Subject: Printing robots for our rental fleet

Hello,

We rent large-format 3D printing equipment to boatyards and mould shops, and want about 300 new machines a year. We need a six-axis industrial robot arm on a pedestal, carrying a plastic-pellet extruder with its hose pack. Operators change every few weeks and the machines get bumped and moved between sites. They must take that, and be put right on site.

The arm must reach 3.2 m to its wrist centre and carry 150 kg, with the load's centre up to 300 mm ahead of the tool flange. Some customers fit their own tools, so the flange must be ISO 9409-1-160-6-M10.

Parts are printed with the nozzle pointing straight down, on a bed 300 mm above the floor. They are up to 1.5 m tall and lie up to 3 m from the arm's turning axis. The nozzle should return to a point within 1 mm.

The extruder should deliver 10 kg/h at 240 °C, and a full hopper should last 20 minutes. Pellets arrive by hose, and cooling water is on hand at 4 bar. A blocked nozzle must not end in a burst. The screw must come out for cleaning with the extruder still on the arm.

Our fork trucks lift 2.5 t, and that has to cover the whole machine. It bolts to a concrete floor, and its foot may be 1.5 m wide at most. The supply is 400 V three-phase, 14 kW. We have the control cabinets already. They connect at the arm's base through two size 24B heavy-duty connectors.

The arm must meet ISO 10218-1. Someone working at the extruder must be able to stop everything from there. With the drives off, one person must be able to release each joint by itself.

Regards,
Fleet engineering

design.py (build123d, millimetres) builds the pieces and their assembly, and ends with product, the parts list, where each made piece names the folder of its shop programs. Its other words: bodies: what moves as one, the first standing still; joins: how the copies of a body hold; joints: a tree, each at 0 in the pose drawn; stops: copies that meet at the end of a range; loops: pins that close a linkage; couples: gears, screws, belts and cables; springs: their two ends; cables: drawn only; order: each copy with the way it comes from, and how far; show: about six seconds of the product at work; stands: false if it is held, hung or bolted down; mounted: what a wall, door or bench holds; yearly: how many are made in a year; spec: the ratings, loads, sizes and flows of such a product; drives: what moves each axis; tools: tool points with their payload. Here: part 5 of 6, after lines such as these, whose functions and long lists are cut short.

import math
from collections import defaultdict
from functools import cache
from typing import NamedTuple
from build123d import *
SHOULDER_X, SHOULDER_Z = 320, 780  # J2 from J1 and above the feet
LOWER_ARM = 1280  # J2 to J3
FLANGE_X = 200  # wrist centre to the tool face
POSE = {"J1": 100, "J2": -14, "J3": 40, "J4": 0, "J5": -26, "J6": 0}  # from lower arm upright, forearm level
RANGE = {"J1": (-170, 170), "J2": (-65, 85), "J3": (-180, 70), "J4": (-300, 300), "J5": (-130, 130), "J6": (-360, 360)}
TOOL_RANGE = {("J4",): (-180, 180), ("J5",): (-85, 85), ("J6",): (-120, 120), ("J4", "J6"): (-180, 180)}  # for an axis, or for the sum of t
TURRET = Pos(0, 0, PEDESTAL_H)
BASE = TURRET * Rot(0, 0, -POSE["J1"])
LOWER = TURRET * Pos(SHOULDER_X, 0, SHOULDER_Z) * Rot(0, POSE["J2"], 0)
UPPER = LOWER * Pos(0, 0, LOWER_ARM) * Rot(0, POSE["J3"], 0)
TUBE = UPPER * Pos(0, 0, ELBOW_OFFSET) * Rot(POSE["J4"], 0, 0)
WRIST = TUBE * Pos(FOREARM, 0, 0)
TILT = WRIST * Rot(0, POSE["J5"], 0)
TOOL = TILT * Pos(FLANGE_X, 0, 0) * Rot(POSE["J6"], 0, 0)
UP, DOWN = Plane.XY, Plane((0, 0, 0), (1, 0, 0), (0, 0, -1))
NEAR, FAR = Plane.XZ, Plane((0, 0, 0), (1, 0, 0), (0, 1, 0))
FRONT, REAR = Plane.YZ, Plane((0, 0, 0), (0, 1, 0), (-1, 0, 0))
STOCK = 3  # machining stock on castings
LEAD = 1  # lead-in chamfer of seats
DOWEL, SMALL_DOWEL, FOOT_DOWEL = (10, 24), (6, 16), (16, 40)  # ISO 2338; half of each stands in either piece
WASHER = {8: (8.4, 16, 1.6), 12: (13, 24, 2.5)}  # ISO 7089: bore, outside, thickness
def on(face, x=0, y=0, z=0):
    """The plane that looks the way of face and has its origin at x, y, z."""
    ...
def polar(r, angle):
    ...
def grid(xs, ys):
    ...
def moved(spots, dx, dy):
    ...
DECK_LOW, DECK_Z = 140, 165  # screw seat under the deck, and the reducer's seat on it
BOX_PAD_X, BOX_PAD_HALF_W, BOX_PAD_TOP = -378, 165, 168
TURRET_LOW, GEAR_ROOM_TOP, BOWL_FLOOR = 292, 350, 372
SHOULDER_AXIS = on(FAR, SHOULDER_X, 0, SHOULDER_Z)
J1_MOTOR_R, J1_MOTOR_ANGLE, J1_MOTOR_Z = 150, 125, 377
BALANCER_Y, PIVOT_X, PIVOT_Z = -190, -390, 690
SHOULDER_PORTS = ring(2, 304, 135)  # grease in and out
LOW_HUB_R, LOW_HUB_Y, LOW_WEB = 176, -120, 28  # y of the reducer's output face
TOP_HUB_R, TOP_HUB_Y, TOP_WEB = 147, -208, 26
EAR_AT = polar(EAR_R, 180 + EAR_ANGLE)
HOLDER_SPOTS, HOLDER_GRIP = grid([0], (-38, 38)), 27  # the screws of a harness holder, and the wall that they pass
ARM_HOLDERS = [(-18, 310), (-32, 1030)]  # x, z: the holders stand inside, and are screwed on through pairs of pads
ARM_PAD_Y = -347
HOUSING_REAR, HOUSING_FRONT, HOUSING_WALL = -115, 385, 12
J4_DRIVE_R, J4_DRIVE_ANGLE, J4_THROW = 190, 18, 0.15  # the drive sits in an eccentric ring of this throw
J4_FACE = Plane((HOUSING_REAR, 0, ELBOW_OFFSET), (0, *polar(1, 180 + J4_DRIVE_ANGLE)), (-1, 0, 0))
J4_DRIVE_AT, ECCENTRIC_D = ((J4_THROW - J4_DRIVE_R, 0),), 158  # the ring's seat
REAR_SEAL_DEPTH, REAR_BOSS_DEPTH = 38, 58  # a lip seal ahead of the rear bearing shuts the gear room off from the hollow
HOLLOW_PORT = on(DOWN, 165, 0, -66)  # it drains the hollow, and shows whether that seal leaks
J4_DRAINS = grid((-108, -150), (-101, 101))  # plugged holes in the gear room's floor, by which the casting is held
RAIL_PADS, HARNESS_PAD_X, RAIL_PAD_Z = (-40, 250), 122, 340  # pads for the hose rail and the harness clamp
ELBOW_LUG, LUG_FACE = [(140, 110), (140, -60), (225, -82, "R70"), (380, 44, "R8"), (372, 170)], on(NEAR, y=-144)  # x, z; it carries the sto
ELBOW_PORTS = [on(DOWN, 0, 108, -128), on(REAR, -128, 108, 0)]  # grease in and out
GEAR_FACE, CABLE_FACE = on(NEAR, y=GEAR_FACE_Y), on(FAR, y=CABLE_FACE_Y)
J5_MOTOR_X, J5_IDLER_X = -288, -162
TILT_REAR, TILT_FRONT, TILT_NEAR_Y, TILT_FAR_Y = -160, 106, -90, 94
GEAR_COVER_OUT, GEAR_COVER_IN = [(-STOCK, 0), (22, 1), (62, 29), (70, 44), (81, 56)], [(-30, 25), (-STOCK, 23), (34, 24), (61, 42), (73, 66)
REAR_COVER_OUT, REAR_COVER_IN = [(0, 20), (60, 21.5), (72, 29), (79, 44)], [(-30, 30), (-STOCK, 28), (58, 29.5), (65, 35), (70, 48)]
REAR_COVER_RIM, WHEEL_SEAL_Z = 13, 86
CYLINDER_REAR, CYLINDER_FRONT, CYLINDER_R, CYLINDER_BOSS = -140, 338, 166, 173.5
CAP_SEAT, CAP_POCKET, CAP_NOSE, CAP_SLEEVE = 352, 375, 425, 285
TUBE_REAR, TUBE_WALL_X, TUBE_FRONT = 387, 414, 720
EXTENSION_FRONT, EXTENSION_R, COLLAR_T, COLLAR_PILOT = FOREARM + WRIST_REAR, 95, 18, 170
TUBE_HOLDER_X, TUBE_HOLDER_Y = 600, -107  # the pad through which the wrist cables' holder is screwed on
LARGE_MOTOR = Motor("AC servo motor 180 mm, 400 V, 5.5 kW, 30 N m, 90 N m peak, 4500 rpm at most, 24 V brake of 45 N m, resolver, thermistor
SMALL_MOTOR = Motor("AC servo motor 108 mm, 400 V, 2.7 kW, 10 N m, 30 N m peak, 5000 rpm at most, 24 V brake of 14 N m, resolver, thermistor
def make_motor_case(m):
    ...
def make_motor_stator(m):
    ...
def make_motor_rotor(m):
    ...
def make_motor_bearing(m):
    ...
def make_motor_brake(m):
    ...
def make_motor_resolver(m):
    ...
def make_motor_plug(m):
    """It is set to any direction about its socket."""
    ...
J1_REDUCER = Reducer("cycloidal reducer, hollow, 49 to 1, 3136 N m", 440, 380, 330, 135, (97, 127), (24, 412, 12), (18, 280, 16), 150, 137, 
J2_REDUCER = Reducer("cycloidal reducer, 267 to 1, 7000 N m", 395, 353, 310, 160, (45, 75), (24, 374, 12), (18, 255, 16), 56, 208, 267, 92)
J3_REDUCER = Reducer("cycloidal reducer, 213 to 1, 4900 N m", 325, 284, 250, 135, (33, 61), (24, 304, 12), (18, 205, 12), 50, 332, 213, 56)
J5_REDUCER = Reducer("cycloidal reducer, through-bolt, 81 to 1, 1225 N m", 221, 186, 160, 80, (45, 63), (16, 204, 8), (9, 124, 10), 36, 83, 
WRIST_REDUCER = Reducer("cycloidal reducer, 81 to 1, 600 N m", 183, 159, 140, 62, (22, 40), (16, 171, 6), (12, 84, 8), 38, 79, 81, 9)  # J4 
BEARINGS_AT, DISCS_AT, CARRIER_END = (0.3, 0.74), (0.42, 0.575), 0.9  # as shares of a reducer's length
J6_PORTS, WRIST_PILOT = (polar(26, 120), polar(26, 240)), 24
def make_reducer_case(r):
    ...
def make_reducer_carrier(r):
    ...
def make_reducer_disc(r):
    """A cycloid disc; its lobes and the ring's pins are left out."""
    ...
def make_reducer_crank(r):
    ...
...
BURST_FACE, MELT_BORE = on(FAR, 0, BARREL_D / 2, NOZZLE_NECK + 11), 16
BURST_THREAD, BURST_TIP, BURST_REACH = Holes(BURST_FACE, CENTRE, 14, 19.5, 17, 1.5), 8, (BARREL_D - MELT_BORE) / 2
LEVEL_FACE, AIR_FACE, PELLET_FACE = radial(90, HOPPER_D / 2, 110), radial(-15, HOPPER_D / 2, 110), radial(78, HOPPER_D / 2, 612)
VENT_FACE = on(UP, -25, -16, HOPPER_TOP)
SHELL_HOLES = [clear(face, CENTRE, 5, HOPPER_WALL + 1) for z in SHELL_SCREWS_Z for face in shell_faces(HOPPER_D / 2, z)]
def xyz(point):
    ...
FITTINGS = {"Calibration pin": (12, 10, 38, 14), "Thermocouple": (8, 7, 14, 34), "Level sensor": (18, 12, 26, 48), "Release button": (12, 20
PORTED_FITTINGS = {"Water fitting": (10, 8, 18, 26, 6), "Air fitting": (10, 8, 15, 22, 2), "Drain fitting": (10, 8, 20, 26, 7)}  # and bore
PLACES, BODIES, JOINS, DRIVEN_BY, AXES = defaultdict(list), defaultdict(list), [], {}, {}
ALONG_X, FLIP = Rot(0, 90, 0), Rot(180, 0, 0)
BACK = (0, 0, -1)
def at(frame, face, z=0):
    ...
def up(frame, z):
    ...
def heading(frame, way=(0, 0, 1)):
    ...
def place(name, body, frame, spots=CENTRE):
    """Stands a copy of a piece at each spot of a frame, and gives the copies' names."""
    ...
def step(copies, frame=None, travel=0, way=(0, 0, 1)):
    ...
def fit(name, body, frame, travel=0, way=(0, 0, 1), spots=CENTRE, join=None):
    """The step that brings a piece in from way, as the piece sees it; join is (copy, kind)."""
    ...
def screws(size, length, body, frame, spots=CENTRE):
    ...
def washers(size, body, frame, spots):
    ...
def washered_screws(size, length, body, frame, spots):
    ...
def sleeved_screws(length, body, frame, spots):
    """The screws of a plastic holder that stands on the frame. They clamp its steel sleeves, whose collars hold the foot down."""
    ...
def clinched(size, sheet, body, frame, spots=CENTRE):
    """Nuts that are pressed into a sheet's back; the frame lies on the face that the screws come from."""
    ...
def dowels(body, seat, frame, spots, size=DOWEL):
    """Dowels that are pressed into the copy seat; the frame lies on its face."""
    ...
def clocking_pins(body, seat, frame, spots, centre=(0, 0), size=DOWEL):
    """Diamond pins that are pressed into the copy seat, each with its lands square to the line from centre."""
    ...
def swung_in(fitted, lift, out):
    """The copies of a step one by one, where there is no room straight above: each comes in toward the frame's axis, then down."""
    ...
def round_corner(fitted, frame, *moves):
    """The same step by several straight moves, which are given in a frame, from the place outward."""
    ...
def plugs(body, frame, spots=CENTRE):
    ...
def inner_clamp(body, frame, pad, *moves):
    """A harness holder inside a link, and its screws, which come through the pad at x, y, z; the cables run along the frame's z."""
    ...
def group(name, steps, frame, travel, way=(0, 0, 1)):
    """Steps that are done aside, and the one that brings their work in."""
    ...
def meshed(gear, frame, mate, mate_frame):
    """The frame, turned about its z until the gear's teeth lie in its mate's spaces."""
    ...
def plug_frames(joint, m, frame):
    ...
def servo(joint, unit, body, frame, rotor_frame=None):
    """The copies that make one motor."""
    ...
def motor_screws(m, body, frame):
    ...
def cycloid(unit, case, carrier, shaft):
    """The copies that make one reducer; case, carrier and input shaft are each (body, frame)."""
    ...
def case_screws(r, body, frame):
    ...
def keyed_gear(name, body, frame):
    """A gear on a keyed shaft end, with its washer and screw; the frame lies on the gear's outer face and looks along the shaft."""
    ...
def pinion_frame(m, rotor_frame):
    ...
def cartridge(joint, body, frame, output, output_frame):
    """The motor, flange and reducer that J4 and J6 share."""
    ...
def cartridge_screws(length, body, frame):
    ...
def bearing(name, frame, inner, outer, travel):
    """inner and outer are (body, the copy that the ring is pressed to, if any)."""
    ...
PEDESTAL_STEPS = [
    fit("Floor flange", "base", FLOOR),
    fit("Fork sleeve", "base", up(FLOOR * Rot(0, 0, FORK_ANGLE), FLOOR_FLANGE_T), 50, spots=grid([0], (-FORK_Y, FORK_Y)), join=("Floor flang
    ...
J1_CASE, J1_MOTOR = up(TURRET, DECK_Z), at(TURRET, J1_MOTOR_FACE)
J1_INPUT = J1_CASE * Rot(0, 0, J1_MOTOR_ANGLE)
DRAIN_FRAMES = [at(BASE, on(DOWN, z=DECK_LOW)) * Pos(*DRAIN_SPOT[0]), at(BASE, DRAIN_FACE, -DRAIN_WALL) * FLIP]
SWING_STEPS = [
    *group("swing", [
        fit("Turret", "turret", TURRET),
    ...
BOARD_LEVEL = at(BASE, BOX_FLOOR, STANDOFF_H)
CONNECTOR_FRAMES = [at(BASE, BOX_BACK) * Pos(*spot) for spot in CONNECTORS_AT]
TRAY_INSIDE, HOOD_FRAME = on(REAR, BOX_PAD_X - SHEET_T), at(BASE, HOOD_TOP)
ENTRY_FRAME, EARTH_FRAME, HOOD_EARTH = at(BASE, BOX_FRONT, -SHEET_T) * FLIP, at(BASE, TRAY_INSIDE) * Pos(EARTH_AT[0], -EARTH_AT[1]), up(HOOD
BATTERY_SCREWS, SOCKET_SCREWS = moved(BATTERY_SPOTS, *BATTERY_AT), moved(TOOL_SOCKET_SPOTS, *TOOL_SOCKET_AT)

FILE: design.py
BOX_STEPS = [
    *group("tray", [
        fit("Box tray", "base", BASE),
        *(clinched(size, "Box tray-1", "base", frame, spots) for size, frame, spots in ((4, ENTRY_FRAME, ENTRY_SPOTS), (4, at(BASE, BOX_FLOOR), BATTERY_SCREWS), (4, at(BASE, BOX_BACK), CONNECTOR_SCREWS + GUARD_SPOTS))),
        *(round_corner(clinched(5, "Box tray-1", "base", up(BASE, BOX_TOP), [spot]), BASE, (0, 0, -10), (math.copysign(60, HOOD_X - spot[0]), 0, 0), (0, 0, 100)) for spot in HOOD_SPOTS),
        fit("Edge seal", "base", BASE * Pos(0, -BOX_W / 2), 10, (0, -1, 0), join=("Box tray-1", "glue")),
        fit("Edge seal", "base", BASE * Pos(0, BOX_W / 2 + EDGE_SEAL_T), 10, (0, 1, 0), join=("Box tray-1", "glue"))], BASE, 40, (-1, 0, 0)),
    screws(8, 16, "base", at(BASE, on(FRONT, BOX_PAD_X - SHEET_T)) * Rot(0, 180, 0), BOX_SPOTS),
    fit("Cable entry", "base", ENTRY_FRAME, 20),
    screws(4, 20, "base", up(ENTRY_FRAME, ENTRY_T), ENTRY_SPOTS),
    fit("Earth lug", "base", EARTH_FRAME, 10),
    round_corner(screws(6, 16, "base", up(EARTH_FRAME, LUG_T)), BASE, (-80, 0, 0), (0, 0, 100)),
    fit("Standoff", "base", at(BASE, BOX_FLOOR), 10, spots=STANDOFF_SPOTS),
    fit("Measurement board", "base", BOARD_LEVEL, 160, spots=[MEASURE_BOARD_AT]),
    fit("Brake board", "base", BOARD_LEVEL, 160, spots=[BRAKE_BOARD_AT]),
    screws(3, 6, "base", up(BOARD_LEVEL, BOARD_T), STANDOFF_SPOTS),
    fit("Battery pack", "base", at(BASE, BOX_FLOOR), 20, spots=[BATTERY_AT]),
    screws(4, 8, "base", at(BASE, BOX_FLOOR, 3), BATTERY_SCREWS),
    *(part for frame in CONNECTOR_FRAMES for part in (fit("Main connector", "base", frame, 30), screws(4, 10, "base", up(frame, 5), CONNECTOR_SPOTS))),
    fit("Release button", "base", at(BASE, BOX_BACK), 25, spots=BUTTONS_AT),
    fit("Button guard", "base", at(BASE, BOX_BACK), 15),
    screws(4, 20, "base", at(BASE, BOX_BACK, GUARD_T), GUARD_SPOTS),
    fit("Release sign", "base", at(BASE, BOX_BACK), 10, join=("Box tray-1", "glue")),
    *group("hood", [
        fit("Box hood", "base", BASE * Pos(HOOD_X, 0, 0) * Rot(0, 0, 90)),
        clinched(4, "Box hood-1", "base", HOOD_FRAME, SOCKET_SCREWS),
        clinched(6, "Box hood-1", "base", HOOD_EARTH),
        fit("Earth lug", "base", HOOD_EARTH, 10),
        screws(6, 10, "base", up(HOOD_EARTH, LUG_T)),
        fit("Tool socket", "base", HOOD_FRAME, 25, spots=[TOOL_SOCKET_AT]),
        screws(4, 10, "base", up(HOOD_FRAME, 4), SOCKET_SCREWS)], BASE, 170),
    screws(5, 10, "base", HOOD_FRAME, HOOD_SPOTS)]

J2_CASE, J2_MOTOR = at(TURRET, SHOULDER_AXIS, LOW_HUB_Y), at(TURRET, SHOULDER_MOTOR_FACE)
SHOULDER_STEPS = [
    clocking_pins("turret", "Turret-1", at(TURRET, SHOULDER_FACE), J2_REDUCER.case_pins),
    step(cycloid("J2 reducer", ("turret", J2_CASE), ("lower arm", at(LOWER, FAR, LOW_HUB_Y)), ("J2 rotor", J2_CASE)), J2_CASE, 400, BACK),
    case_screws(J2_REDUCER, "turret", J2_CASE),
    *(plugs("turret", up(J2_MOTOR, -4), [spot]) for spot in SHOULDER_PORTS),
    step(servo("J2", "Large motor", "turret", J2_MOTOR), J2_MOTOR, 100),
    *motor_screws(LARGE_MOTOR, "turret", J2_MOTOR),
    *group("beam", [
        fit("Lower arm", "lower arm", LOWER),
        *(clocking_pins("lower arm", "Lower arm-1", at(LOWER, on(FAR, 0, y, z)), unit.face_pins) for (z, _, y, _), unit in HUB_REDUCERS),
        *(part for face in DAMPER_FACES for part in (fit("Damper", "lower arm", at(LOWER, face), 20), screws(8, 20, "lower arm", at(LOWER, face, 8), DAMPER_SPOTS)))], LOWER, 300, (0, -1, 0)),
    screws(16, 50, "lower arm", at(LOWER, HUB_SEATS[0]), J2_REDUCER.face_spots),
    *(part for (x, z), to_mouth in zip(ARM_HOLDERS, (-210, 200)) for part in inner_clamp("lower arm", LOWER, (x, ARM_PAD_Y, z), (0, 4, 0), (0, 0, to_mouth), (0, -140, 0)))]

CYLINDER = BALANCER * ALONG_X
ROD_FRAME = up(CYLINDER, ROD_REAR)
BALANCER_STEPS = [
    *group("balancer", [
        fit("Spring cylinder", "spring cylinder", CYLINDER),
        *(fit("Pivot bush", "spring cylinder", at(CYLINDER, side, CYLINDER_BOSS), 30, join=("Spring cylinder-1", "press")) for side in (NEAR, FAR)),
        *group("rod", [fit("Balancer rod", "balancer rod", ROD_FRAME), fit("Spring plate", "balancer rod", ROD_FRAME, 20, BACK), screws(20, 50, "balancer rod", up(ROD_FRAME, -SPRING_PLATE_T) * FLIP)], CYLINDER, 510),
        *(fit(name, "spring cylinder", up(ROD_FRAME, spring.step), 550) for name, spring in SPRINGS.items()),
        *group("cap", [fit("Cylinder cap", "spring cylinder", CYLINDER), fit("Rod bush", "spring cylinder", up(CYLINDER, CAP_NOSE - 2), 50, join=("Cylinder cap-1", "press")),
                       fit("Rod bush", "spring cylinder", up(CYLINDER, CAP_SLEEVE + 2) * FLIP, 50, join=("Cylinder cap-1", "press")),
                       fit("Bush retainer", "spring cylinder", up(CYLINDER, CAP_NOSE), 10), screws(5, 12, "spring cylinder", up(CYLINDER, CAP_NOSE + SHEET_T), RETAINER_SPOTS)], CYLINDER, 180),
        screws(10, 35, "spring cylinder", at(CYLINDER, CAP_HOLES[0].face), CAP_SPOTS),
        fit("Rod end", "balancer rod", BALANCER * Pos(BALANCER_L, 0, 0), 60, (1, 0, 0))], CYLINDER, 650, BACK),
    *(part for cheek in CHEEKS for part in (fit("Pivot pin", "turret", at(TURRET, cheek), 60), screws(10, 30, "turret", at(TURRET, cheek, 12), PIVOT_SPOTS))),
    fit("Ear pin", "lower arm", at(LOWER, EAR_FACE), EAR_SPAN + 5),
    screws(8, 20, "lower arm", at(LOWER, EAR_FACE, 8), EAR_PIN_SPOTS),
    fit("Cylinder plug", "spring cylinder", up(CYLINDER, CYLINDER_REAR), 20, BACK, join=("Spring cylinder-1", "press"))]

J3_CASE, J3_MOTOR, J4_PLATE_FRAME, RIM_FRAME = at(UPPER, FAR, TOP_HUB_Y), at(UPPER, ELBOW_MOTOR_FACE), at(UPPER, J4_FACE), at(UPPER, RIM_FACE)
SHAFT_FRAME = TUBE * ALONG_X
WHEEL_FRAME = up(SHAFT_FRAME, HOUSING_REAR) * FLIP
J4_SEAT, ECCENTRIC_TURN = J4_PLATE_FRAME * Pos(*J4_DRIVE_AT[0]), 90
J4_CASE = J4_SEAT * Pos(*polar(J4_THROW, ECCENTRIC_TURN), CARTRIDGE_SEAT) * FLIP
J4_OUTPUT = meshed(J4_PINION, J4_CASE, J4_WHEEL, WHEEL_FRAME)
HARNESS_PAD = UPPER * Pos(HARNESS_PAD_X, 0, RAIL_PAD_Z) * Rot(0, 0, 90)
ELBOW_STEPS = [
    *group("elbow", [
        fit("Arm housing", "arm housing", UPPER),
        clocking_pins("arm housing", "Arm housing-1", at(UPPER, ELBOW_FACE), J3_REDUCER.case_pins),
        dowels("arm housing", "Arm housing-1", RIM_FRAME, REAR_COVER_PINS[:1], SMALL_DOWEL),
        clocking_pins("arm housing", "Arm housing-1", RIM_FRAME, REAR_COVER_PINS[1:], REAR_COVER_PINS[0], SMALL_DOWEL),
        plugs("arm housing", up(J4_PLATE_FRAME, STOCK), J4_DRAINS),
        fit("Rear seal", "arm housing", up(J4_PLATE_FRAME, -REAR_SEAL_DEPTH - REAR_SEAL[2]), 120, join=("Arm housing-1", "press")),
        bearing("Front bearing", at(UPPER, NOSE_FACE, FRONT_BEARING_X - HOUSING_FRONT), ("forearm", "Arm shaft-1"), ("arm housing", "Arm housing-1"), 80),
        fit("Front seal", "arm housing", at(UPPER, NOSE_FACE, -LEAD) * FLIP, 20, BACK, join=("Arm housing-1", "press")),
        *group("shaft", [fit("Arm shaft", "forearm", SHAFT_FRAME), dowels("forearm", "Arm shaft-1", up(WHEEL_FRAME, SHAFT_END_Z), SHAFT_END_PINS[:1]),
                         clocking_pins("forearm", "Arm shaft-1", up(WHEEL_FRAME, SHAFT_END_Z), SHAFT_END_PINS[1:]),
                         clocking_pins("forearm", "Arm shaft-1", up(SHAFT_FRAME, SHAFT_FRONT), SHAFT_FRONT_PIN)], SHAFT_FRAME, 610),
        bearing("Rear bearing", up(J4_PLATE_FRAME, -REAR_BEARING_DEPTH), ("forearm", None), ("arm housing", "Arm housing-1"), 130),
        fit("Bearing spacer", "forearm", WHEEL_FRAME, 100),
        fit("Shim pack", "forearm", up(WHEEL_FRAME, SPACER_TO - BEARING_PRELOAD / 2), 25),
        fit("Eccentric ring", "arm housing", up(J4_SEAT, HOUSING_BACK[3].floor) * Rot(0, 0, ECCENTRIC_TURN), 90),
        *group("J4 drive", [*cartridge("J4", "arm housing", J4_CASE, "J4 pinion", J4_OUTPUT), fit("J4 pinion", "J4 pinion", J4_OUTPUT, 20, BACK),
                            screws(8, 50, "J4 pinion", at(J4_OUTPUT, J4_PINION_HOLES[0].face), WRIST_REDUCER.face_spots)], J4_CASE, 300, BACK),
        cartridge_screws(60, "arm housing", up(J4_SEAT, CARTRIDGE_SEAT) * FLIP),
        fit("J4 wheel", "forearm", WHEEL_FRAME, 50),
        screws(10, 45, "forearm", up(WHEEL_FRAME, J4_WHEEL.z1), SHAFT_END_SPOTS),
        fit("Set screw", "arm housing", at(UPPER, LOCK_FACE, LOCK_SCREW_L - LOCK_REACH - 0.01), 50),
        fit("Cable liner", "forearm", up(WHEEL_FRAME, WHEEL_NECK_TOP), 70, join=("J4 wheel-1", "snap")),
        *group("J4 cover", [fit("Rear cover", "arm housing", RIM_FRAME), fit("Wheel seal", "arm housing", up(RIM_FRAME, WHEEL_SEAL_Z) * FLIP, 15, BACK, join=("Rear cover-1", "press")),
                            plugs("arm housing", up(RIM_FRAME, REAR_COVER_OUT[-1][0]), REAR_COVER_PORTS)], RIM_FRAME, 110),
        *washered_screws(8, 30, "arm housing", up(RIM_FRAME, REAR_COVER_RIM), REAR_COVER_SPOTS),
        step(cycloid("J3 reducer", ("arm housing", J3_CASE), ("lower arm", at(LOWER, on(FAR, 0, TOP_HUB_Y, LOWER_ARM))), ("J3 rotor", J3_CASE)), J3_CASE, 300, BACK),
        case_screws(J3_REDUCER, "arm housing", J3_CASE),
        step(servo("J3", "Large motor", "arm housing", J3_MOTOR), J3_MOTOR, 100),
        *motor_screws(LARGE_MOTOR, "arm housing", J3_MOTOR),
        *(plugs("arm housing", at(UPPER, face)) for face in (*ELBOW_PORTS, HOLLOW_PORT)),
        fit("Stop block", "arm housing", at(UPPER, LUG_FACE), 20),
        screws(16, 40, "arm housing", at(UPPER, LUG_FACE, STOP_BLOCK_T), STOP_BLOCK_SPOTS),
        fit("Harness clamp", "arm housing", HARNESS_PAD, 30),
        *sleeved_screws(20, "arm housing", HARNESS_PAD, HOLDER_SPOTS)], UPPER, 200, (0, 1, 0)),
    screws(12, 40, "lower arm", at(LOWER, HUB_SEATS[1]), J3_REDUCER.face_spots),
    *group("tube", [fit("Arm tube", "forearm", SHAFT_FRAME), dowels("forearm", "Arm tube-1", up(SHAFT_FRAME, TUBE_FRONT), COLLAR_PIN)], SHAFT_FRAME, 30),
    screws(12, 40, "forearm", up(SHAFT_FRAME, TUBE_WALL_X), SHAFT_FRONT_SPOTS),
    *inner_clamp("forearm", SHAFT_FRAME, (0, TUBE_HOLDER_Y, TUBE_HOLDER_X), (0, 48, 0), (0, 0, 150)),
    fit("Tube hatch", "forearm", at(SHAFT_FRAME, HATCH_FACE), 20),
    screws(6, 12, "forearm", at(SHAFT_FRAME, HATCH_FACE, SHEET_T), HATCH_SPOTS),
    fit("Arm extension", "forearm", SHAFT_FRAME, 30),
    *swung_in(screws(10, 35, "forearm", up(SHAFT_FRAME, TUBE_FRONT + COLLAR_T), COLLAR_SPOTS), 37, 60)]

GEAR_FRAME, CABLE_FRAME, FLANGE_FRAME = at(WRIST, GEAR_FACE), at(WRIST, CABLE_FACE), TOOL * ALONG_X
J5_CASE, J6_CASE = at(WRIST, TILT_NEAR_FACE), at(TILT, on(REAR, FLANGE_X - TOOL_FLANGE_T))
IDLER_AXIS, J5_FLANGE = GEAR_FRAME * Pos(J5_IDLER_X, 0), GEAR_FRAME * Pos(J5_MOTOR_X, 0)
J5_MOTOR, J5_WHEEL_FRAME = up(J5_FLANGE, J5_MOTOR_H) * FLIP, up(GEAR_FRAME, J5_GEAR_H + J5_WHEEL.z1) * FLIP
IDLER_FRAME = meshed(J5_IDLER, up(IDLER_AXIS, J5_GEAR_H), J5_WHEEL, J5_WHEEL_FRAME)
J5_ROTOR = meshed(J5_PINION, J5_MOTOR, J5_IDLER, IDLER_FRAME)
WRIST_STEPS = [
    *group("wrist", [
        fit("Wrist housing", "forearm", WRIST),
        dowels("forearm", "Wrist housing-1", at(WRIST, COLLAR_FACE), WRIST_PIN),
        *group("tilt", [
            fit("Tilt housing", "tilt housing", TILT),
            *group("J6 drive", cartridge("J6", "tilt housing", J6_CASE, "tool", up(FLANGE_FRAME, -TOOL_FLANGE_T) * FLIP), J6_CASE, 300, BACK),
            cartridge_screws(65, "tilt housing", J6_CASE),
            fit("Tool flange", "tool", FLANGE_FRAME, 20),
            screws(8, 20, "tool", at(FLANGE_FRAME, TOOL_FLANGE_HOLES[0].face), WRIST_REDUCER.face_spots),
            plugs("tool", at(FLANGE_FRAME, TOOL_PLUG_FACE), J6_PORTS),
            fit("Dowel", "tool", up(FLANGE_FRAME, -14), 20, spots=TOOL_PIN, join=("Tool flange-1", "press")),
            fit("Tilt cover", "tilt housing", at(TILT, FRONT, TILT_REAR - SHEET_T), 10, BACK),
            screws(5, 12, "tilt housing", at(TILT, TILT_REAR_FACE, SHEET_T), TILT_COVER_SPOTS)], WRIST, 360, (1, 0, 0)),
        clocking_pins("tilt housing", "Tilt housing-1", at(TILT, TILT_NEAR_FACE), J5_REDUCER.face_pins),
        step(cycloid("J5 reducer", ("forearm", J5_CASE), ("tilt housing", at(TILT, TILT_NEAR_FACE)), ("J5 input", J5_CASE)), J5_CASE, 70),
        screws(8, 35, "forearm", up(J5_CASE, J5_REDUCER.flange[1]), J5_REDUCER.case_spots),
        screws(10, 90, "tilt housing", at(TILT, TILT_NEAR_FACE, CARRIER_END * J5_REDUCER.length), J5_REDUCER.face_spots),
        *group("support", [fit("Trunnion", "tilt housing", at(TILT, FAR)), fit("Grommet", "tilt housing", at(TILT, FAR, GROMMET_Y), 45, join=("Trunnion-1", "press")),
                           bearing("Support bearing", at(WRIST, FAR, SUPPORT_BEARING_Y + SUPPORT_BEARING[2]) * FLIP, ("tilt housing", "Trunnion-1"), ("forearm", None), 45)], CABLE_FRAME, 60),
        screws(8, 55, "tilt housing", at(TILT, FAR, TRUNNION_TOP), TRUNNION_SPOTS),
        *group("J5 drive", [fit("J5 motor flange", "forearm", J5_FLANGE), step(servo("J5", "Small motor", "forearm", J5_MOTOR, J5_ROTOR), J5_MOTOR, 70), *motor_screws(SMALL_MOTOR, "forearm", J5_MOTOR),
                            *keyed_gear("J5 pinion", "J5 rotor", pinion_frame(SMALL_MOTOR, J5_ROTOR))], GEAR_FRAME, 280),
        screws(6, 40, "forearm", up(J5_FLANGE, J5_FLANGE_T), J5_FLANGE_SPOTS),
        *keyed_gear("J5 wheel", "J5 input", J5_WHEEL_FRAME),
        fit("Idler pin", "forearm", IDLER_AXIS, 70),
        *group("idler", [fit("J5 idler", "J5 idler", IDLER_FRAME), bearing("Idler bearing", up(IDLER_FRAME, IDLER_LIP), ("forearm", None), ("J5 idler", "J5 idler-1"), 25),
                         fit("Circlip", "J5 idler", up(IDLER_FRAME, IDLER_GROOVE[1]), 10, join=("J5 idler-1", "snap"))], GEAR_FRAME, 40),
        fit("Idler washer", "forearm", up(IDLER_AXIS, IDLER_TOP), 10),
        screws(10, 80, "forearm", up(IDLER_AXIS, IDLER_TOP + 2.5)),
        fit("Gear cover", "forearm", GEAR_FRAME, 90),
        screws(8, 35, "forearm", up(GEAR_FRAME, GEAR_COVER_SEAT), GEAR_COVER_SPOTS),
        plugs("forearm", up(GEAR_FRAME, GEAR_COVER_OUT[-1][0]), GEAR_COVER_PORTS),
        fit("Cable cover", "forearm", CABLE_FRAME, 30),
        screws(6, 25, "forearm", up(CABLE_FRAME, CABLE_COVER_SEAT), CABLE_COVER_SPOTS)], WRIST, 50, (1, 0, 0)),
    *swung_in(screws(10, 35, "forearm", up(SHAFT_FRAME, EXTENSION_FRONT - COLLAR_T) * FLIP, COLLAR_SPOTS), 37, 60)]

RAIL = UPPER * RAIL_FRAME
RAIL_BED, HOSE_AXIS = up(RAIL, SHEET_T), at(RAIL, on(FRONT, z=SHEET_T + HOSE_H))
RAIL_STEPS = [
    *(part for name, x in zip(("Rear post", "Front post"), RAIL_PADS)
      for part in (fit(name, "arm housing", UPPER, 30), clinched(6, f"{name}-1", "arm housing", RAIL, post_top_spots(x)), screws(6, 12, "arm housing", UPPER * Pos(x, 0, RAIL_PAD_Z + SHEET_T), POST_SPOTS))),
    *group("rail", [fit("Hose rail", "arm housing", RAIL * Pos(RAIL_MIDDLE, 0, 0) * Rot(0, 0, 90)), clinched(6, "Hose rail-1", "arm housing", RAIL_BED, RAIL_NUT_SPOTS)], RAIL, 30),
    screws(6, 12, "arm housing", RAIL_BED, RAIL_POST_SPOTS),
    step(place("Retractor guide", "arm housing", RAIL_BED) + place("Retractor slide", "hose slide", RAIL_BED) + place("Retractor spring", "arm housing", up(HOSE_AXIS, COUPLING_FRONT)), RAIL, 50),
    screws(6, 35, "arm housing", up(RAIL_BED, GUIDE_H), GUIDE_SPOTS),
    round_corner(fit("Hose coupling", "hose slide", RAIL_BED), RAIL, (-2, 0, 0), (0, 0, 110)),
    screws(6, 20, "hose slide", up(RAIL_BED, SLIDE_TOP + 10), COUPLING_SPOTS),
    fit("Hose clamp", "arm housing", RAIL_BED, 50, spots=grid(HOSE_CLAMPS_X, [0])),
    *sleeved_screws(20, "arm housing", RAIL_BED, RAIL_CLAMP_SPOTS),
    fit("Edge guard", "arm housing", up(RAIL, RAIL_SIDE), 15, spots=grid([0], (-RAIL_HALF, RAIL_HALF)), join=("Hose rail-1", "glue"))]

SCREW_FRAME, DRIVE_FRAME, HOPPER_FRAME, VALVE_FRAME = TOOL * Pos(*SCREW_AT, 0), TOOL * Pos(*DRIVE_AT, SHELF_TOP), TOOL * Pos(*HOPPER_AT, SHELF_TOP), TOOL * Pos(*VALVE_AT, SHELF_TOP)

BACK_PLATE_FRAME, UNDER_SHELF, HOSE_ANCHOR = at(TOOL, FRONT, ADAPTER_L), at(TOOL, on(UP, z=SHELF_LOW)), at(TOOL, HOSE_ANCHOR_FACE)
STOP_ARM_FRAME, LOW_STOP = at(SCREW_FRAME, FRONT, -STOP_ARM_T / 2), at(SCREW_FRAME, LOW_STOP_FACE)
TOOL_STEPS = [
    fit("Tool adapter", "tool", FLANGE_FRAME, 30),
    screws(10, 40, "tool", up(FLANGE_FRAME, ADAPTER_FLANGE_T), TOOL_SPOTS),
    dowels("tool", "Tool adapter-1", up(FLANGE_FRAME, ADAPTER_L), [(BACK_PLATE_PIN_R, 0)]),
    *group("bracket", [
        fit("Back plate", "tool", BACK_PLATE_FRAME),
        dowels("tool", "Back plate-1", up(BACK_PLATE_FRAME, BACK_PLATE_T), SHELF_EDGE_PINS[:1]),
        clocking_pins("tool", "Back plate-1", up(BACK_PLATE_FRAME, BACK_PLATE_T), SHELF_EDGE_PINS[1:], SHELF_EDGE_PINS[0]),
        fit("Gusset", "tool", at(TOOL, on(NEAR, y=GUSSET_MIDDLE + GUSSET_T / 2)), 20, (1, 0, 0)),
        screws(10, 40, "tool", at(BACK_PLATE_FRAME, BACK_PLATE_SEATS[2].face), BACK_PLATE_SEATS[2].spots)], BACK_PLATE_FRAME, 20),
    screws(10, 40, "tool", at(BACK_PLATE_FRAME, BACK_PLATE_HOLES[0].face), BACK_PLATE_SPOTS),
    fit("Shelf", "tool", TOOL, 160, (1, 0, 0)),
    screws(10, 50, "tool", BACK_PLATE_FRAME * Rot(0, 180, 0), SHELF_EDGE_SPOTS),
    screws(10, 40, "tool", at(TOOL, SHELF_SEATS[4].face), SHELF_SEATS[4].spots),
    *group("gearbox", [
        step(place("Gearbox case", "tool", TOOL) + place("Gearbox input", "screw rotor", up(DRIVE_FRAME, -SHELF_TOP)) + place("Gearbox output", "screw", SCREW_FRAME)),
        clocking_pins("tool", "Gearbox case-1", UNDER_SHELF, GEARBOX_PIN, DRIVE_AT),
        plugs("tool", at(TOOL, OIL_FACE))], TOOL, 50, BACK),
    screws(10, 40, "tool", at(TOOL, SHELF_HOLES[0].face), GEARBOX_SPOTS),
    fit("Junction box", "tool", TOOL, 50, BACK),
    screws(8, 40, "tool", at(TOOL, SHELF_FACE), JUNCTION_SPOTS),
    fit("Hose anchor", "tool", HOSE_ANCHOR, 30),
    *sleeved_screws(25, "tool", HOSE_ANCHOR, HOSE_CLAMP_SPOTS),
    *group("screw", [fit("Extruder screw", "screw", SCREW_FRAME), *(fit("Shank key", "screw", up(SCREW_FRAME, SHANK_KEY_Z) * Rot(0, 0, angle), 15, (1, 0, 0)) for angle in (0, 180))], TOOL, 110, BACK),
    screws(10, 140, "screw", up(SCREW_FRAME, SHELF_LOW - 22)),
    step([copy for name in ("Drive case", "Drive stator", "Fan cowl", "Cooling fan", "Fan box") for copy in place(name, "tool", DRIVE_FRAME)] + place("Drive rotor", "screw rotor", DRIVE_FRAME), TOOL, 100),
    *swung_in(washers(12, "tool", up(DRIVE_FRAME, 12), DRIVE_SPOTS), 10, 70),
    *swung_in(screws(12, 35, "tool", up(DRIVE_FRAME, 12 + WASHER[12][2]), DRIVE_SPOTS), 37, 70),
    step([copy for name in ("Stop station", "Stop button") for copy in place(name, "tool", up(DRIVE_FRAME, COWL_TOP), [STATION_AT])], TOOL, 20),
    screws(5, 12, "tool", up(DRIVE_FRAME, COWL_TOP + 4), moved(STATION_SPOTS, *STATION_AT)),
    fit("Air valve", "tool", VALVE_FRAME, 20),
    screws(5, 16, "tool", up(VALVE_FRAME, 5), VALVE_SPOTS),
    *group("hopper", [
        fit("Hopper funnel", "tool", HOPPER_FRAME),
        fit("Hopper shell", "tool", HOPPER_FRAME, 30),
        fit("Hopper lid", "tool", HOPPER_FRAME, 30),
        *(screws(5, 12, "tool", at(HOPPER_FRAME, holes.face)) for holes in SHELL_HOLES),
        fit("Level sensor", "tool", at(HOPPER_FRAME, LEVEL_FACE), 20),
        fit("Hose tail", "tool", at(HOPPER_FRAME, PELLET_FACE), 20),
        fit("Air fitting", "tool", at(HOPPER_FRAME, AIR_FACE), 12),
        fit("Vent filter", "tool", at(HOPPER_FRAME, VENT_FACE), 20)], TOOL, 30),
    screws(8, 45, "tool", up(HOPPER_FRAME, -SHELF_T) * FLIP, FUNNEL_SPOTS),
    *group("feed", [fit("Feed block", "tool", SCREW_FRAME), fit("Feed liner", "tool", SCREW_FRAME, 120, join=("Feed block-1", "press")), screws(8, 35, "tool", at(SCREW_FRAME, on(FRONT, FEED_HALF_W, 0, LINER_STOP_Z))),
                    fit("Chute", "tool", SCREW_FRAME, 30, INLET_WAY), *(fit("Water fitting", "tool", at(SCREW_FRAME, face), 12) for face in WATER_FACES)], TOOL, 600, BACK),
    fit("Barrel", "tool", SCREW_FRAME, 480, BACK),
    screws(10, 160, "tool", up(SCREW_FRAME, FEED_LOW - BARREL_FLANGE_T) * FLIP, FEED_SPOTS),
    fit("Nozzle", "tool", SCREW_FRAME, 70, BACK),
    *(fit("Band heater", "tool", up(SCREW_FRAME, z), z - NOZZLE_TIP + HEATER_L, BACK, join=("Barrel-1", "clamp")) for z in HEATERS_Z),
    *(screws(5, 20, "tool", at(up(SCREW_FRAME, z), HEATER_HOLES[0].face), HEATER_SPOTS) for z in HEATERS_Z),
    *(fit("Thermocouple", "tool", at(SCREW_FRAME, face), 12) for face in SENSOR_FACES),
    fit("Burst plug", "tool", at(SCREW_FRAME, BURST_FACE), BURST_REACH + 3),
    fit("Stop arm", "tool", STOP_ARM_FRAME, 20, (-1, 0, 0)),
    screws(6, 25, "tool", at(STOP_ARM_FRAME, STOP_ARM_HOLES[0].face), STOP_ARM_HOLES[0].spots),
    step([copy for name in ("Stop station", "Stop button") for copy in place(name, "tool", LOW_STOP)], LOW_STOP, 20),
    screws(5, 12, "tool", up(LOW_STOP, 4), STATION_SPOTS)]

# ---------------------------------------------------------------- joints
AXES.update({"J1 input": ("turret", J1_INPUT), "J4 pinion": ("arm housing", J4_CASE), "J5 input": ("forearm", J5_CASE), "J5 idler": ("forearm", IDLER_FRAME), "screw rotor": ("tool", DRIVE_FRAME), "screw": ("tool", SCREW_FRAME)})
DRIVEN_BY["screw"] = ["Drive case-1", "Drive rotor-1"]
LINKS = ["base", "turret", "lower arm", "arm housing", "forearm", "tilt housing", "tool"]
MAIN_AXES = {"J1": J1_CASE, "J2": J2_CASE, "J3": J3_CASE, "J4": up(SHAFT_FRAME, FRONT_BEARING_X), "J5": at(WRIST, FAR), "J6": up(FLANGE_FRAME, -TOOL_FLANGE_T)}
# A rating is the lesser of the motor's torque through its gearing at 85%, and the reducer's own.
# With 150 kg 300 ahead of the flange, J2 holds 6300 N m at most beside its balancer (at 30 to 45 degrees; 5200 at full reach), and J3 5070: 93% of what its motor gives, and 3% over the torque
# at which its reducer lasts 6000 hours. With the extruder they hold 5200 and 4200. The speeds are the motors' highest, for moves of a second or two.
# The screw's inverter stops at 600 N m, and is enabled only when all four zones are hot.
RATINGS = {"J1": (3100, 7800, 100), "J2": (6800, 17500, 90), "J3": (4900, 12200, 90), "J4": (1150, 2800, 170), "J5": (1200, 3000, 120), "J6": (600, 1500, 190), "screw": (380, 600, 432)}  # N m, N m, degrees a second
SCREW_RATIO, PAYLOAD_KG = 20, 150  # the extruder's 112 kg are part of the payload, though it is drawn besides


def hinge(name, on_body, moves, frame, **more):
    return {"name": name, "type": "hinge", "on": on_body, "moves": moves, "at": xyz(frame.position), "axis": [round(v, 6) for v in heading(frame)], **more}


def balancer_at(j2):
    """How far the cylinder has swung and the rod has run out, from the pose, with the lower arm at j2."""
    reach = (TURRET * Pos(SHOULDER_X, 0, SHOULDER_Z) * Rot(0, j2, 0) * Pos(EAR_AT[0], BALANCER_Y, EAR_AT[1])).position - PIVOT
    return math.degrees(math.asin((EAR_PIN - PIVOT).Z / BALANCER_L) - math.asin(reach.Z / reach.length)), reach.length - BALANCER_L


SWINGS, STROKES = zip(*(balancer_at(j2) for j2 in range(RANGE["J2"][0], RANGE["J2"][1] + 1)))
# J1 ends on a pin, J2 and J3 on dampers; the wrist's three axes are ended by the controller alone.
# The ranges are the bare arm's; with the extruder on, the wrist keeps to TOOL_RANGE.
JOINTS = [*(hinge(name, *pair, frame, range=[end - POSE[name] for end in RANGE[name]]) for (name, frame), pair in zip(MAIN_AXES.items(), zip(LINKS, LINKS[1:]))),
          *(hinge(name, body, name, frame) for name, (body, frame) in AXES.items()),
          hinge("balancer swing", "turret", "spring cylinder", at(BALANCER, FAR), range=[math.floor(min(SWINGS)), math.ceil(max(SWINGS))]),
          {"name": "balancer stroke", "type": "slide", "on": "spring cylinder", "moves": "balancer rod", "at": xyz(up(CYLINDER, CAP_SEAT).position), "axis": [round(v, 6) for v in heading(CYLINDER)],
           "range": [math.floor(min(STROKES)), math.ceil(max(STROKES))]},
          {"name": "hose stroke", "type": "slide", "on": "arm housing", "moves": "hose slide", "at": xyz((RAIL_BED * Pos(COUPLING_FRONT, 0, GUIDE_RODS[0][1])).position), "axis": [round(v, 6) for v in heading(HOSE_AXIS)],
           "range": [0, HOSE_STROKE], "holds_by": "load"}]


def geared(follows, drive, ratio, *between, **more):
    """ratio counts as if both axes pointed the same way."""
    first, second = (Vector(joint["axis"]) for name in (follows, drive) for joint in JOINTS if joint["name"] == name)
    return {"follows": follows, "drive": drive, "ratio": ratio * round(first.dot(second)), "between": list(between), **more}


COUPLES = [geared("J1 input", "J1", -J1_REDUCER.ratio, "J1 reducer input-1", "J1 reducer case-1", unit=True),
           geared("J1 rotor", "J1 input", -CENTRE_GEAR.count / J1_PINION.count, "J1 pinion-1", "Centre gear-1"),
           geared("J2 rotor", "J2", J2_REDUCER.ratio, "J2 reducer input-1", "J2 reducer carrier-1", unit=True),
           geared("J3 rotor", "J3", -J3_REDUCER.ratio, "J3 reducer input-1", "J3 reducer carrier-1", unit=True),
           geared("J4 pinion", "J4", -J4_WHEEL.count / J4_PINION.count, "J4 pinion-1", "J4 wheel-1"),
           geared("J4 rotor", "J4 pinion", WRIST_REDUCER.ratio, "Wrist reducer input-1", "Wrist reducer carrier-1", unit=True),
           geared("J5 input", "J5", J5_REDUCER.ratio, "J5 reducer input-1", "J5 reducer carrier-1", unit=True),
           geared("J5 idler", "J5 input", -J5_WHEEL.count / J5_IDLER.count, "J5 idler-1", "J5 wheel-1"),
           geared("J5 rotor", "J5 idler", -J5_IDLER.count / J5_PINION.count, "J5 pinion-1", "J5 idler-1"),
           geared("J6 rotor", "J6", WRIST_REDUCER.ratio, "Wrist reducer input-2", "Wrist reducer carrier-2", unit=True),
           geared("screw rotor", "screw", SCREW_RATIO, "Gearbox input-1", "Gearbox output-1", unit=True)]

# ---------------------------------------------------------------- cables
class Way(NamedTuple):
    """A point that cables pass, and their heading there. A bundle opens out by spread where it hangs free."""
    body: str
    point: Vector
    heading: Vector
    spread: float = 1


def ways(body, frame, *rows):
    return [Way(body, (frame * Pos(point)).position, heading(frame, way), *spread) for point, way, *spread in rows]


def strand(route, slot):
    """One cable's own way in a bundle; slot is its radius and angle about the bundle's middle."""
    side, own = heading(BASE, (0, 1, 0)), []
    for way in route:
        side = (side - way.heading * side.dot(way.heading)).normalized()
        u, v = polar(slot[0] * way.spread, slot[1])
        own.append(way._replace(point=way.point + side * u + way.heading.cross(side) * v))
    return own


def cable(d, route, finish="black rubber"):
    return {"d": d, "finish": finish, "through": [[way.body, [round(v, 1) for v in way.point], [round(v, 3) for v in way.heading]] for way in route]}


def plugged(joint, socket):
    """The end at a motor's power (0) or resolver (1) plug."""
    body, frame = AXES[f"{joint} rotor"]
    m = LARGE_MOTOR if joint in ("J1", "J2", "J3") else SMALL_MOTOR
    return ways(body, plug_frames(joint, m, frame)[socket], (m.plug_end, (-1, 0, 0)))


def held(x, y, z):
    """Through the holder whose pad is at x, y, z."""
    return [((x, y + HOLDER_GRIP + HARNESS_CLAMP_H, z + end), (0, 0, 1)) for end in (-14, 14)]


X, Y, Z = Vector(1, 0, 0), Vector(0, 1, 0), Vector(0, 0, 1)
THROUGH_BASE = ways("base", BASE, (BOX_FRONT.offset(-40).origin, X), (BOX_FRONT.origin, X), ((-290, 0, 76), (1, 0, -0.3)), ((-115, 0, 25), X), ((0, 0, DECK_LOW - 10), Z)) + ways("turret", TURRET, ((0, 0, J1_MOTOR_Z), Z))
UP_THE_ARM = (THROUGH_BASE + ways("turret", TURRET, ((-35, -70, 470), (-0.35, -1, 0), 1.3), ((*BOWL_CLAMP_AT, BOWL_FLOOR + HARNESS_CLAMP_H), X), ((140, -205, 465), (0.7, -0.9, 0.8), 1.5))
              + ways("lower arm", LOWER, ((-55, -372, -10), (0.25, 0.15, 1), 2), ((-25, -315, 80), (0.2, 0.3, 1), 2), *(row for x, z in ARM_HOLDERS for row in held(x, ARM_PAD_Y, z)),
                     ((-42, -312, LOWER_ARM - 120), (-0.1, -0.45, 1)), ((-28, -355, LOWER_ARM - 40), (0.3, -1, 0.8), 1.2))
              + ways("arm housing", UPPER, ((65, -455, 150), (0.6, 0.9, 1), 1.3), ((176, -228, 322), (0, 1, 0.55)), *(((HARNESS_PAD_X, y, RAIL_PAD_Z + HARNESS_CLAMP_H), Y) for y in (-20, 30))))
TO_THE_WRIST = (UP_THE_ARM + ways("arm housing", UPPER, ((20, 160, 412), (-1, 0.2, 0.2)), ((-170, 170, 428), (-1, 0, -0.1)), ((-325, 110, 310), (-0.4, -0.5, -1)), ((-330, 22, 212), (0.8, -0.7, -0.4)))
                + ways("forearm", TUBE, ((HOUSING_REAR - WHEEL_NECK_TOP - 4, 0, 0), X), ((TUBE_WALL_X, 0, 0), X)) + ways("forearm", SHAFT_FRAME, *held(0, TUBE_HOLDER_Y, TUBE_HOLDER_X))
                + ways("forearm", TUBE, ((EXTENSION_FRONT - 20, 10, 0), (1, 0.15, 0))))
# The wrist's cables twist over the metre between the housing's holder and the tube's; J6's lie in a bow under the cable cover, which winds round the trunnion as J5 turns.
ROUTES = {  # the shared way, then the last stretch of the power and of the resolver cable
    "J1": (THROUGH_BASE, *(ways("turret", J1_MOTOR, ((-140, 36 * s, 200), Z)) for s in (-1, 1))),
    "J2": (THROUGH_BASE, *(ways("turret", TURRET, ((46, 44 + 14 * s, 520), (0.3, 0.5, 1)), ((120, 280, 740 - 40 * s), (0.4, 1, 0.4))) for s in (-1, 1))),
    "J3": (UP_THE_ARM, *(ways("arm housing", UPPER, ((215, 170, 330), (0.6, 0.6, -0.6)), ((285, 260 + 20 * s, 40), (0, 0.3, -1)), ((190, 400, -85 - 25 * s), (-1, 0.6, 0.2))) for s in (-1, 1))),
    "J4": (UP_THE_ARM, *(ways("arm housing", UPPER, ((131, 165 + 10 * s, 388 - 8 * s), Y)) for s in (-1, 1))),
    "J5": (TO_THE_WRIST, [], []),
    "J6": (TO_THE_WRIST, *(ways("forearm", WRIST, ((-385, 76, -8 * s), (1, 0.75, 0)), ((-285, 148, -7 * s), X), ((-200, 152, -44 - 7 * s), X), ((-105, 152, 36 - 7 * s), X), ((-33, 154, -7 * s), X))
                           + ways("tilt housing", TILT, ((5, GROMMET_Y + GROMMET[2], -7 * s), -Y), ((5, GROMMET_Y + 1, -7 * s), -Y), ((-29, 63, -10 * s), -X), ((-105, 63, -24 * s), -X)) for s in (-1, 1))),
}
STRANDS = {"J1": ((14, 29, 200), (7, 29, 160)), "J2": ((14, 29, 340), (7, 29, 20)), "J3": ((14, 0, 0), (7, 14, 0)), "J4": ((11, 14, 45), (7, 14, 90)), "J5": ((11, 14, 135), (7, 14, 180)), "J6": ((11, 14, 225), (7, 14, 270))}  # d, slot
BOARD_Z = BOX_LOW + SHEET_T + STANDOFF_H + BOARD_T
POWER_IN, SIGNAL_IN = ((BOX_REAR + 20, y, -z) for y, z in reversed(CONNECTORS_AT))
HARNESS = []
for k, (joint, (shared, *tails)) in enumerate(ROUTES.items()):
    sources = (ways("base", BASE, ((POWER_IN[0], POWER_IN[1] + 16 * (k - 2.5), POWER_IN[2]), X)), ways("base", BASE, ((MEASURE_BOARD_AT[0] + 34, MEASURE_BOARD_AT[1] + 22 * (k - 2.5), BOARD_Z + 10), (0.3, 0, 1))))
    HARNESS += [cable(d, source + strand(shared, slot) + tail + plugged(joint, socket)) for (d, *slot), source, tail, socket in zip(STRANDS[joint], sources, tails, (0, 1))]
BOX_LEADS = [cable(d, ways("base", BASE, *rows), "grey plastic") for d, *rows in (
    (6, (SIGNAL_IN, X), ((MEASURE_BOARD_AT[0] - 36, MEASURE_BOARD_AT[1] - 12, BOARD_Z + 10), -Z)),  # 24 V and serial link
    (5, ((POWER_IN[0], POWER_IN[1] - 30, POWER_IN[2] - 12), X), ((BRAKE_BOARD_AT[0] - 24, BRAKE_BOARD_AT[1] - 58, BOARD_Z + 10), -Z)),  # brake supply and commands
    *((3, ((BRAKE_BOARD_AT[0] - 24, BRAKE_BOARD_AT[1] + y, BOARD_Z + 10), Z), ((POWER_IN[0], POWER_IN[1] + 0.6 * y, POWER_IN[2] - 12), -X)) for y in BRAKE_ROWS),  # brake pairs, on to the motor cables
    *((3, ((BRAKE_BOARD_AT[0] + 20, BRAKE_BOARD_AT[1] + y, BOARD_Z + 10), Z), ((BOX_REAR + 20, u, -v), -X)) for y, (u, v) in zip(BRAKE_ROWS, BUTTONS_AT)),  # release buttons
    (6, ((SIGNAL_IN[0], SIGNAL_IN[1] - 20, SIGNAL_IN[2] + 8), X), ((*TOOL_SOCKET_AT, BOX_TOP - 13), Z)),  # spare signals, to the tool socket
    (4, ((BATTERY_AT[0], BATTERY_AT[1] - BATTERY_HALF_W, 36), -Y), ((-480, 40, 56), (-0.4, -1, 0)), ((MEASURE_BOARD_AT[0] - 29, MEASURE_BOARD_AT[1] + 70, BOARD_Z + 10), -Z)))]  # battery
EARTH_LUG_END = (24, 0, 3.2)
EARTH_LEADS = [cable(4.5, ways("base", BASE, *rows) + ways("base", lug, (EARTH_LUG_END, -X)), "#9ab520 plastic") for lug, *rows in (
    (EARTH_FRAME, ((POWER_IN[0], POWER_IN[1] + 46, POWER_IN[2] + 10), X), ((-450, 110, 140), (1, -0.3, 0.1))),  # from the main connector to the base
    (HOOD_EARTH, ((BOX_PAD_X - SHEET_T - 3.2, EARTH_AT[0] + 24, EARTH_AT[1]), Y), ((-412, 55, 135), -X), ((-442, 28, 120), -Y), ((-418, 0, 116), X), ((-398, 0, 138), Z)))]  # and on to the hood

HOSE_Z = SHEET_T + HOSE_H
HOSE_MOUTH = HOSE_ANCHOR * Pos(30, 0, HOSE_H)
HOSE_WAYS = (ways("hose slide", RAIL, ((COUPLING_FRONT, 0, HOSE_Z), X)) + ways("arm housing", RAIL, ((HOSE_CLAMPS_X[0], 0, HOSE_Z), X), ((442, 21, HOSE_Z + 4), (1, 0.46, 0.07)), ((521, 82, HOSE_Z + 8), (1, 1.2, 0)))
             + ways("forearm", TUBE, ((880, 245, 90), (1, -0.15, -0.8)), ((1270, 215, -190), (1, 0, -0.55)), ((1555, 208, -282), (1, 0, -0.08)))
             + ways("tool", HOSE_MOUTH, ((-52, 0, 0), X), ((0, 0, 0), X)))
HOSE_PACK = cable(HOSE_D, HOSE_WAYS, "black plastic")
PROTECTOR_D, PROTECTOR_L = 96, 44  # the wear rings that come with the hose, drawn as part of it
PROTECTORS = [cable(PROTECTOR_D, [way._replace(point=way.point + way.heading * (side * PROTECTOR_L / 2)) for side in (-1, 1)], "black plastic") for way in (HOSE_WAYS[4], HOSE_WAYS[6])]


def tool_lead(d, *rows, finish="black rubber"):
    return cable(d, ways("tool", TOOL, *rows), finish)


def gland_lead(name, *rows):
    d, face = GLANDS[name]
    return tool_lead(d, (face.offset(GLAND_L).origin, face.z_dir), *rows)


def in_tool(frame, point, way):
    """A point and heading of a frame, as the tool's frame sees them."""
    local = TOOL.inverse() * frame
    return (local * Pos(point)).position, heading(local, way)


def pack_lead(d, slot, *rows):
    """A hose or cable that runs on from the hose pack's mouth; slot is its radius and angle there."""
    return tool_lead(d, in_tool(HOSE_MOUTH, (0, *polar(*slot)), X), *rows)


def into_gland(name):
    face = GLANDS[name][1]
    return face.offset(GLAND_L).origin, -face.z_dir


TOOL_LEADS = [
    pack_lead(PELLET_HOSE_D, (16, 100), ((320, 212, -464), (1, -0.15, 0)), ((412, 198, -424), (1, -0.15, 1)), ((450, 194, -325), Z), ((422, 238, -100), (-0.25, 0.3, 1)), ((356, 305, 170), (-0.18, 0.12, 1)),
              in_tool(at(HOPPER_FRAME, PELLET_FACE), (-TAIL_DROP, 0, TAIL_NUT + TAIL_BEND), X)),
    pack_lead(GLANDS["power"][0], (21, -25), ((248, 183, -480), (1, -0.85, -0.55)), ((268, 140, -498), (0, -1, -0.3)), ((251, 99, -508), (-1, -1, -0.15)), into_gland("power")),
    pack_lead(GLANDS["signal"][0], (24, -130), ((240, 180, -414), (1, -0.4, 0.7)), ((262, 155, -370), (0, -0.6, 1)), ((246, 136, -341), (-1, -0.5, 0.75)), into_gland("signal")),
    gland_lead("motor", ((205, -215, -310), (0.35, -0.7, 1)), ((280, -276, -130), Z), in_tool(DRIVE_FRAME, (18, -132, 36), Z)),
    gland_lead("thermistor", ((122, -140, -90), (-0.1, -0.35, 1)), ((136, -172, 50), (0.15, -0.15, 1)), in_tool(at(DRIVE_FRAME, THERMISTOR_FACE), (-28, 0, -14), X)),
    pack_lead(10, (8, -110), ((310, 178, -405), (1, -0.35, 0.7)), ((410, 90, -302), (0.7, -1, 0.2)), ((474, -12, -345), (0.1, -0.7, -1)), ((440, -52, -405), (-1, -0.3, -0.6)),
              in_tool(at(SCREW_FRAME, WATER_FACES[0]), (0, 0, 26), BACK)),  # water in
    pack_lead(10, (24, -80), ((330, 150, -470), (1, -0.7, 0)), ((408, 20, -462), (0, -1, 0.05)), ((356, -108, -450), (-1, -0.8, 0.1)), ((235, -158, -430), (-1, 0, 0.15)), ((170, -108, -418), (0, 1, 0.1)),
              in_tool(at(SCREW_FRAME, WATER_FACES[1]), (0, 0, 26), BACK)),  # water out
    pack_lead(10, (25, -175), ((268, 196, -373), (0.7, -0.15, 1)), ((345, 172, -268), (1, -0.4, 0.4)), ((425, 115, -228), (1, -0.9, 0.8)), ((456, 70, -140), (0, -0.3, 1)), ((459, 11, -47), (-0.1, -0.5, 1)), in_tool(VALVE_FRAME, (34, 10, 70), -X)),  # air
    tool_lead(8, in_tool(VALVE_FRAME, (34, 14, 100), X), ((462, 50, 35), Y), in_tool(at(HOPPER_FRAME, AIR_FACE), (0, 0, 22), BACK)),  # from the valve to the funnel, where a puff breaks up bridged pellets

    gland_lead("coil", ((300, 103, -162), X), ((380, 95, -160), (1, -0.3, 0)), ((440, 20, -90), (0, -0.2, 1)), ((440, -18, 20), Z), in_tool(VALVE_FRAME, (34, -12, 130), -X)),
    gland_lead("level", ((285, 305, -25), (0.2, 0.3, 1)), in_tool(at(HOPPER_FRAME, LEVEL_FACE), (0, 0, 48), BACK)),
    gland_lead("stop", ((140, 190, -90), Z), ((175, 40, 160), (0.1, -0.3, 1)), ((215, -28, 440), (0.1, 0, 1)), in_tool(DRIVE_FRAME, (STATION_AT[0], STATION_AT[1] + 34, COWL_TOP + 45), -Y)),
    gland_lead("low stop", ((225, -140, -600), (0.5, -0.3, -1)), in_tool(LOW_STOP, (44, 0, 45), -X)),
    gland_lead("fan", ((420, 70, -125), (0.5, -0.3, 1)), ((425, -40, 100), (0, -0.3, 1)), ((458, -135, 268), (0, -0.2, 1)), in_tool(DRIVE_FRAME, (156, -5, COWL_TOP - 135), -X)),
    *(tool_lead(5, ((176, 36 + 3 * k, JUNCTION_LOW - 38), -Z), *([((222 - 3 * k, 8, z + 110), -Z)] if k > 1 else [] if k else [((197, 20, -592), (1, -0.7, 0)), ((218, 4, -555), Z)]), in_tool(up(SCREW_FRAME, z), (-62, 0, 64), X), finish="white plastic") for k, z in enumerate(HEATERS_Z)),
    *(tool_lead(3, ((170, 34 + 4 * k, JUNCTION_LOW - 38), -Z), *([((220 - 3 * k, -12, z + 40), -Z)] if k else []), in_tool(at(SCREW_FRAME, face), (0, 0, 34), BACK), finish="stainless steel")
      for k, (z, face) in enumerate(zip(HEATERS_Z, SENSOR_FACES)))]
# The stop buttons' contacts and the extruder's sensors: from main connector 2 up the arm to the hose coupling, and on inside the hose pack. The cable's bow ahead of the guide's eye grows as the slide runs out.
SIGNAL_CABLE = cable(GLANDS["signal"][0], ways("base", BASE, ((SIGNAL_IN[0], SIGNAL_IN[1] + 24, SIGNAL_IN[2]), X)) + strand(UP_THE_ARM, (14, 315)) + ways("arm housing", UPPER, ((230, 96, 362), (1, 0.1, 0)))
                     + ways("arm housing", RAIL_BED, ((358, 125, -54), X), ((418, 102, 6), (-0.1, -0.4, 1)), ((355, *SIGNAL_EYE), -X), ((SPRING_SEAT_X, *SIGNAL_EYE), -X))
                     + ways("hose slide", RAIL_BED, ((COUPLING_FRONT, *SIGNAL_EYE), -X)))
DRAIN_HOSE = cable(12, ways("base", DRAIN_FRAMES[0], ((0, 0, 26), Z)) + ways("base", DRAIN_FRAMES[1], ((0, 0, 170), -Z), ((0, 0, 26), -Z)))
CABLES = HARNESS + BOX_LEADS + EARTH_LEADS + [HOSE_PACK, SIGNAL_CABLE] + PROTECTORS + TOOL_LEADS + [DRAIN_HOSE]

SHOW = [{"move": {"J2": 38, "J3": -8, "J5": -30}, "seconds": 1.2},
        {"move": {"J2": 76, "J3": -71, "J5": -5, "screw": 500}, "seconds": 1.4},
        {"move": {"J1": -35, "screw": 1000}, "seconds": 1.3, "steady": True},
        {"move": {"J1": -15, "J2": 25, "J3": -25, "J4": 30, "J5": -20, "J6": -70, "hose stroke": 60}, "seconds": 1.2},
        {"move": {"J1": 0, "J2": 0, "J3": 0, "J4": 0, "J5": 0, "J6": 0, "hose stroke": 0}, "seconds": 1.1}]
assert all(low <= sum(POSE[axis] + scene["move"].get(axis, 0) for axis in axes) <= high for scene in SHOW for axes, (low, high) in TOOL_RANGE.items())

if __name__ == "__main__":
    assembly = Compound(children=[
        *[where * make_floor_flange() for where in PLACES["Floor flange"]],  # Floor flange
        *[where * make_fork_sleeve() for where in PLACES["Fork sleeve"]],  # Fork sleeve
        *[where * make_drum() for where in PLACES["Drum"]],  # Drum
        *[where * make_top_plate() for where in PLACES["Top plate"]],  # Top plate
        *[where * make_foot_pad() for where in PLACES["Foot pad"]],  # Foot pad
        *[where * make_turret() for where in PLACES["Turret"]],  # Turret
        *[where * make_stop_pin() for where in PLACES["Stop pin"]],  # Stop pin
        *[where * make_lip_seal(*TUBE_SEAL) for where in PLACES["Tube seal"]],  # Tube seal
        *[where * make_reducer_case(J1_REDUCER) for where in PLACES["J1 reducer case"]],  # J1 reducer case
        *[where * make_reducer_bearing(J1_REDUCER) for where in PLACES["J1 reducer bearing"]],  # J1 reducer bearing
        *[where * make_reducer_seal(J1_REDUCER) for where in PLACES["J1 reducer seal"]],  # J1 reducer seal
        *[where * make_reducer_carrier(J1_REDUCER) for where in PLACES["J1 reducer carrier"]],  # J1 reducer carrier
        *[where * make_reducer_disc(J1_REDUCER) for where in PLACES["J1 reducer disc"]],  # J1 reducer disc
        *[where * make_reducer_crank(J1_REDUCER) for where in PLACES["J1 reducer crank"]],  # J1 reducer crank
        *[where * make_reducer_input(J1_REDUCER) for where in PLACES["J1 reducer input"]],  # J1 reducer input
        *[where * make_centre_gear() for where in PLACES["Centre gear"]],  # Centre gear
        *[where * make_base() for where in PLACES["Base"]],  # Base
        *[where * make_ported_fitting(*PORTED_FITTINGS["Drain fitting"]) for where in PLACES["Drain fitting"]],  # Drain fitting
        *[where * make_cable_tube() for where in PLACES["Cable tube"]],  # Cable tube
        *[where * make_ring(21, 37, 3) for where in PLACES["Foot washer"]],  # Foot washer
        *[where * make_fitting(*FITTINGS["Calibration pin"]) for where in PLACES["Calibration pin"]],  # Calibration pin
        *[where * make_motor_case(LARGE_MOTOR) for where in PLACES["Large motor case"]],  # Large motor case
        *[where * make_motor_stator(LARGE_MOTOR) for where in PLACES["Large motor stator"]],  # Large motor stator
        *[where * make_motor_brake(LARGE_MOTOR) for where in PLACES["Large motor brake"]],  # Large motor brake
        *[where * make_motor_resolver(LARGE_MOTOR) for where in PLACES["Large motor resolver"]],  # Large motor resolver
        *[where * make_motor_bearing(LARGE_MOTOR) for where in PLACES["Large motor bearing"]],  # Large motor bearing
        *[where * make_motor_rotor(LARGE_MOTOR) for where in PLACES["Large motor rotor"]],  # Large motor rotor
        *[where * make_motor_plug(LARGE_MOTOR) for where in PLACES["Large motor plug"]],  # Large motor plug
        *[where * make_j1_pinion() for where in PLACES["J1 pinion"]],  # J1 pinion
        *[where * make_end_washer() for where in PLACES["End washer"]],  # End washer
        *[where * make_screw_plug() for where in PLACES["Grease plug"]],  # Grease plug
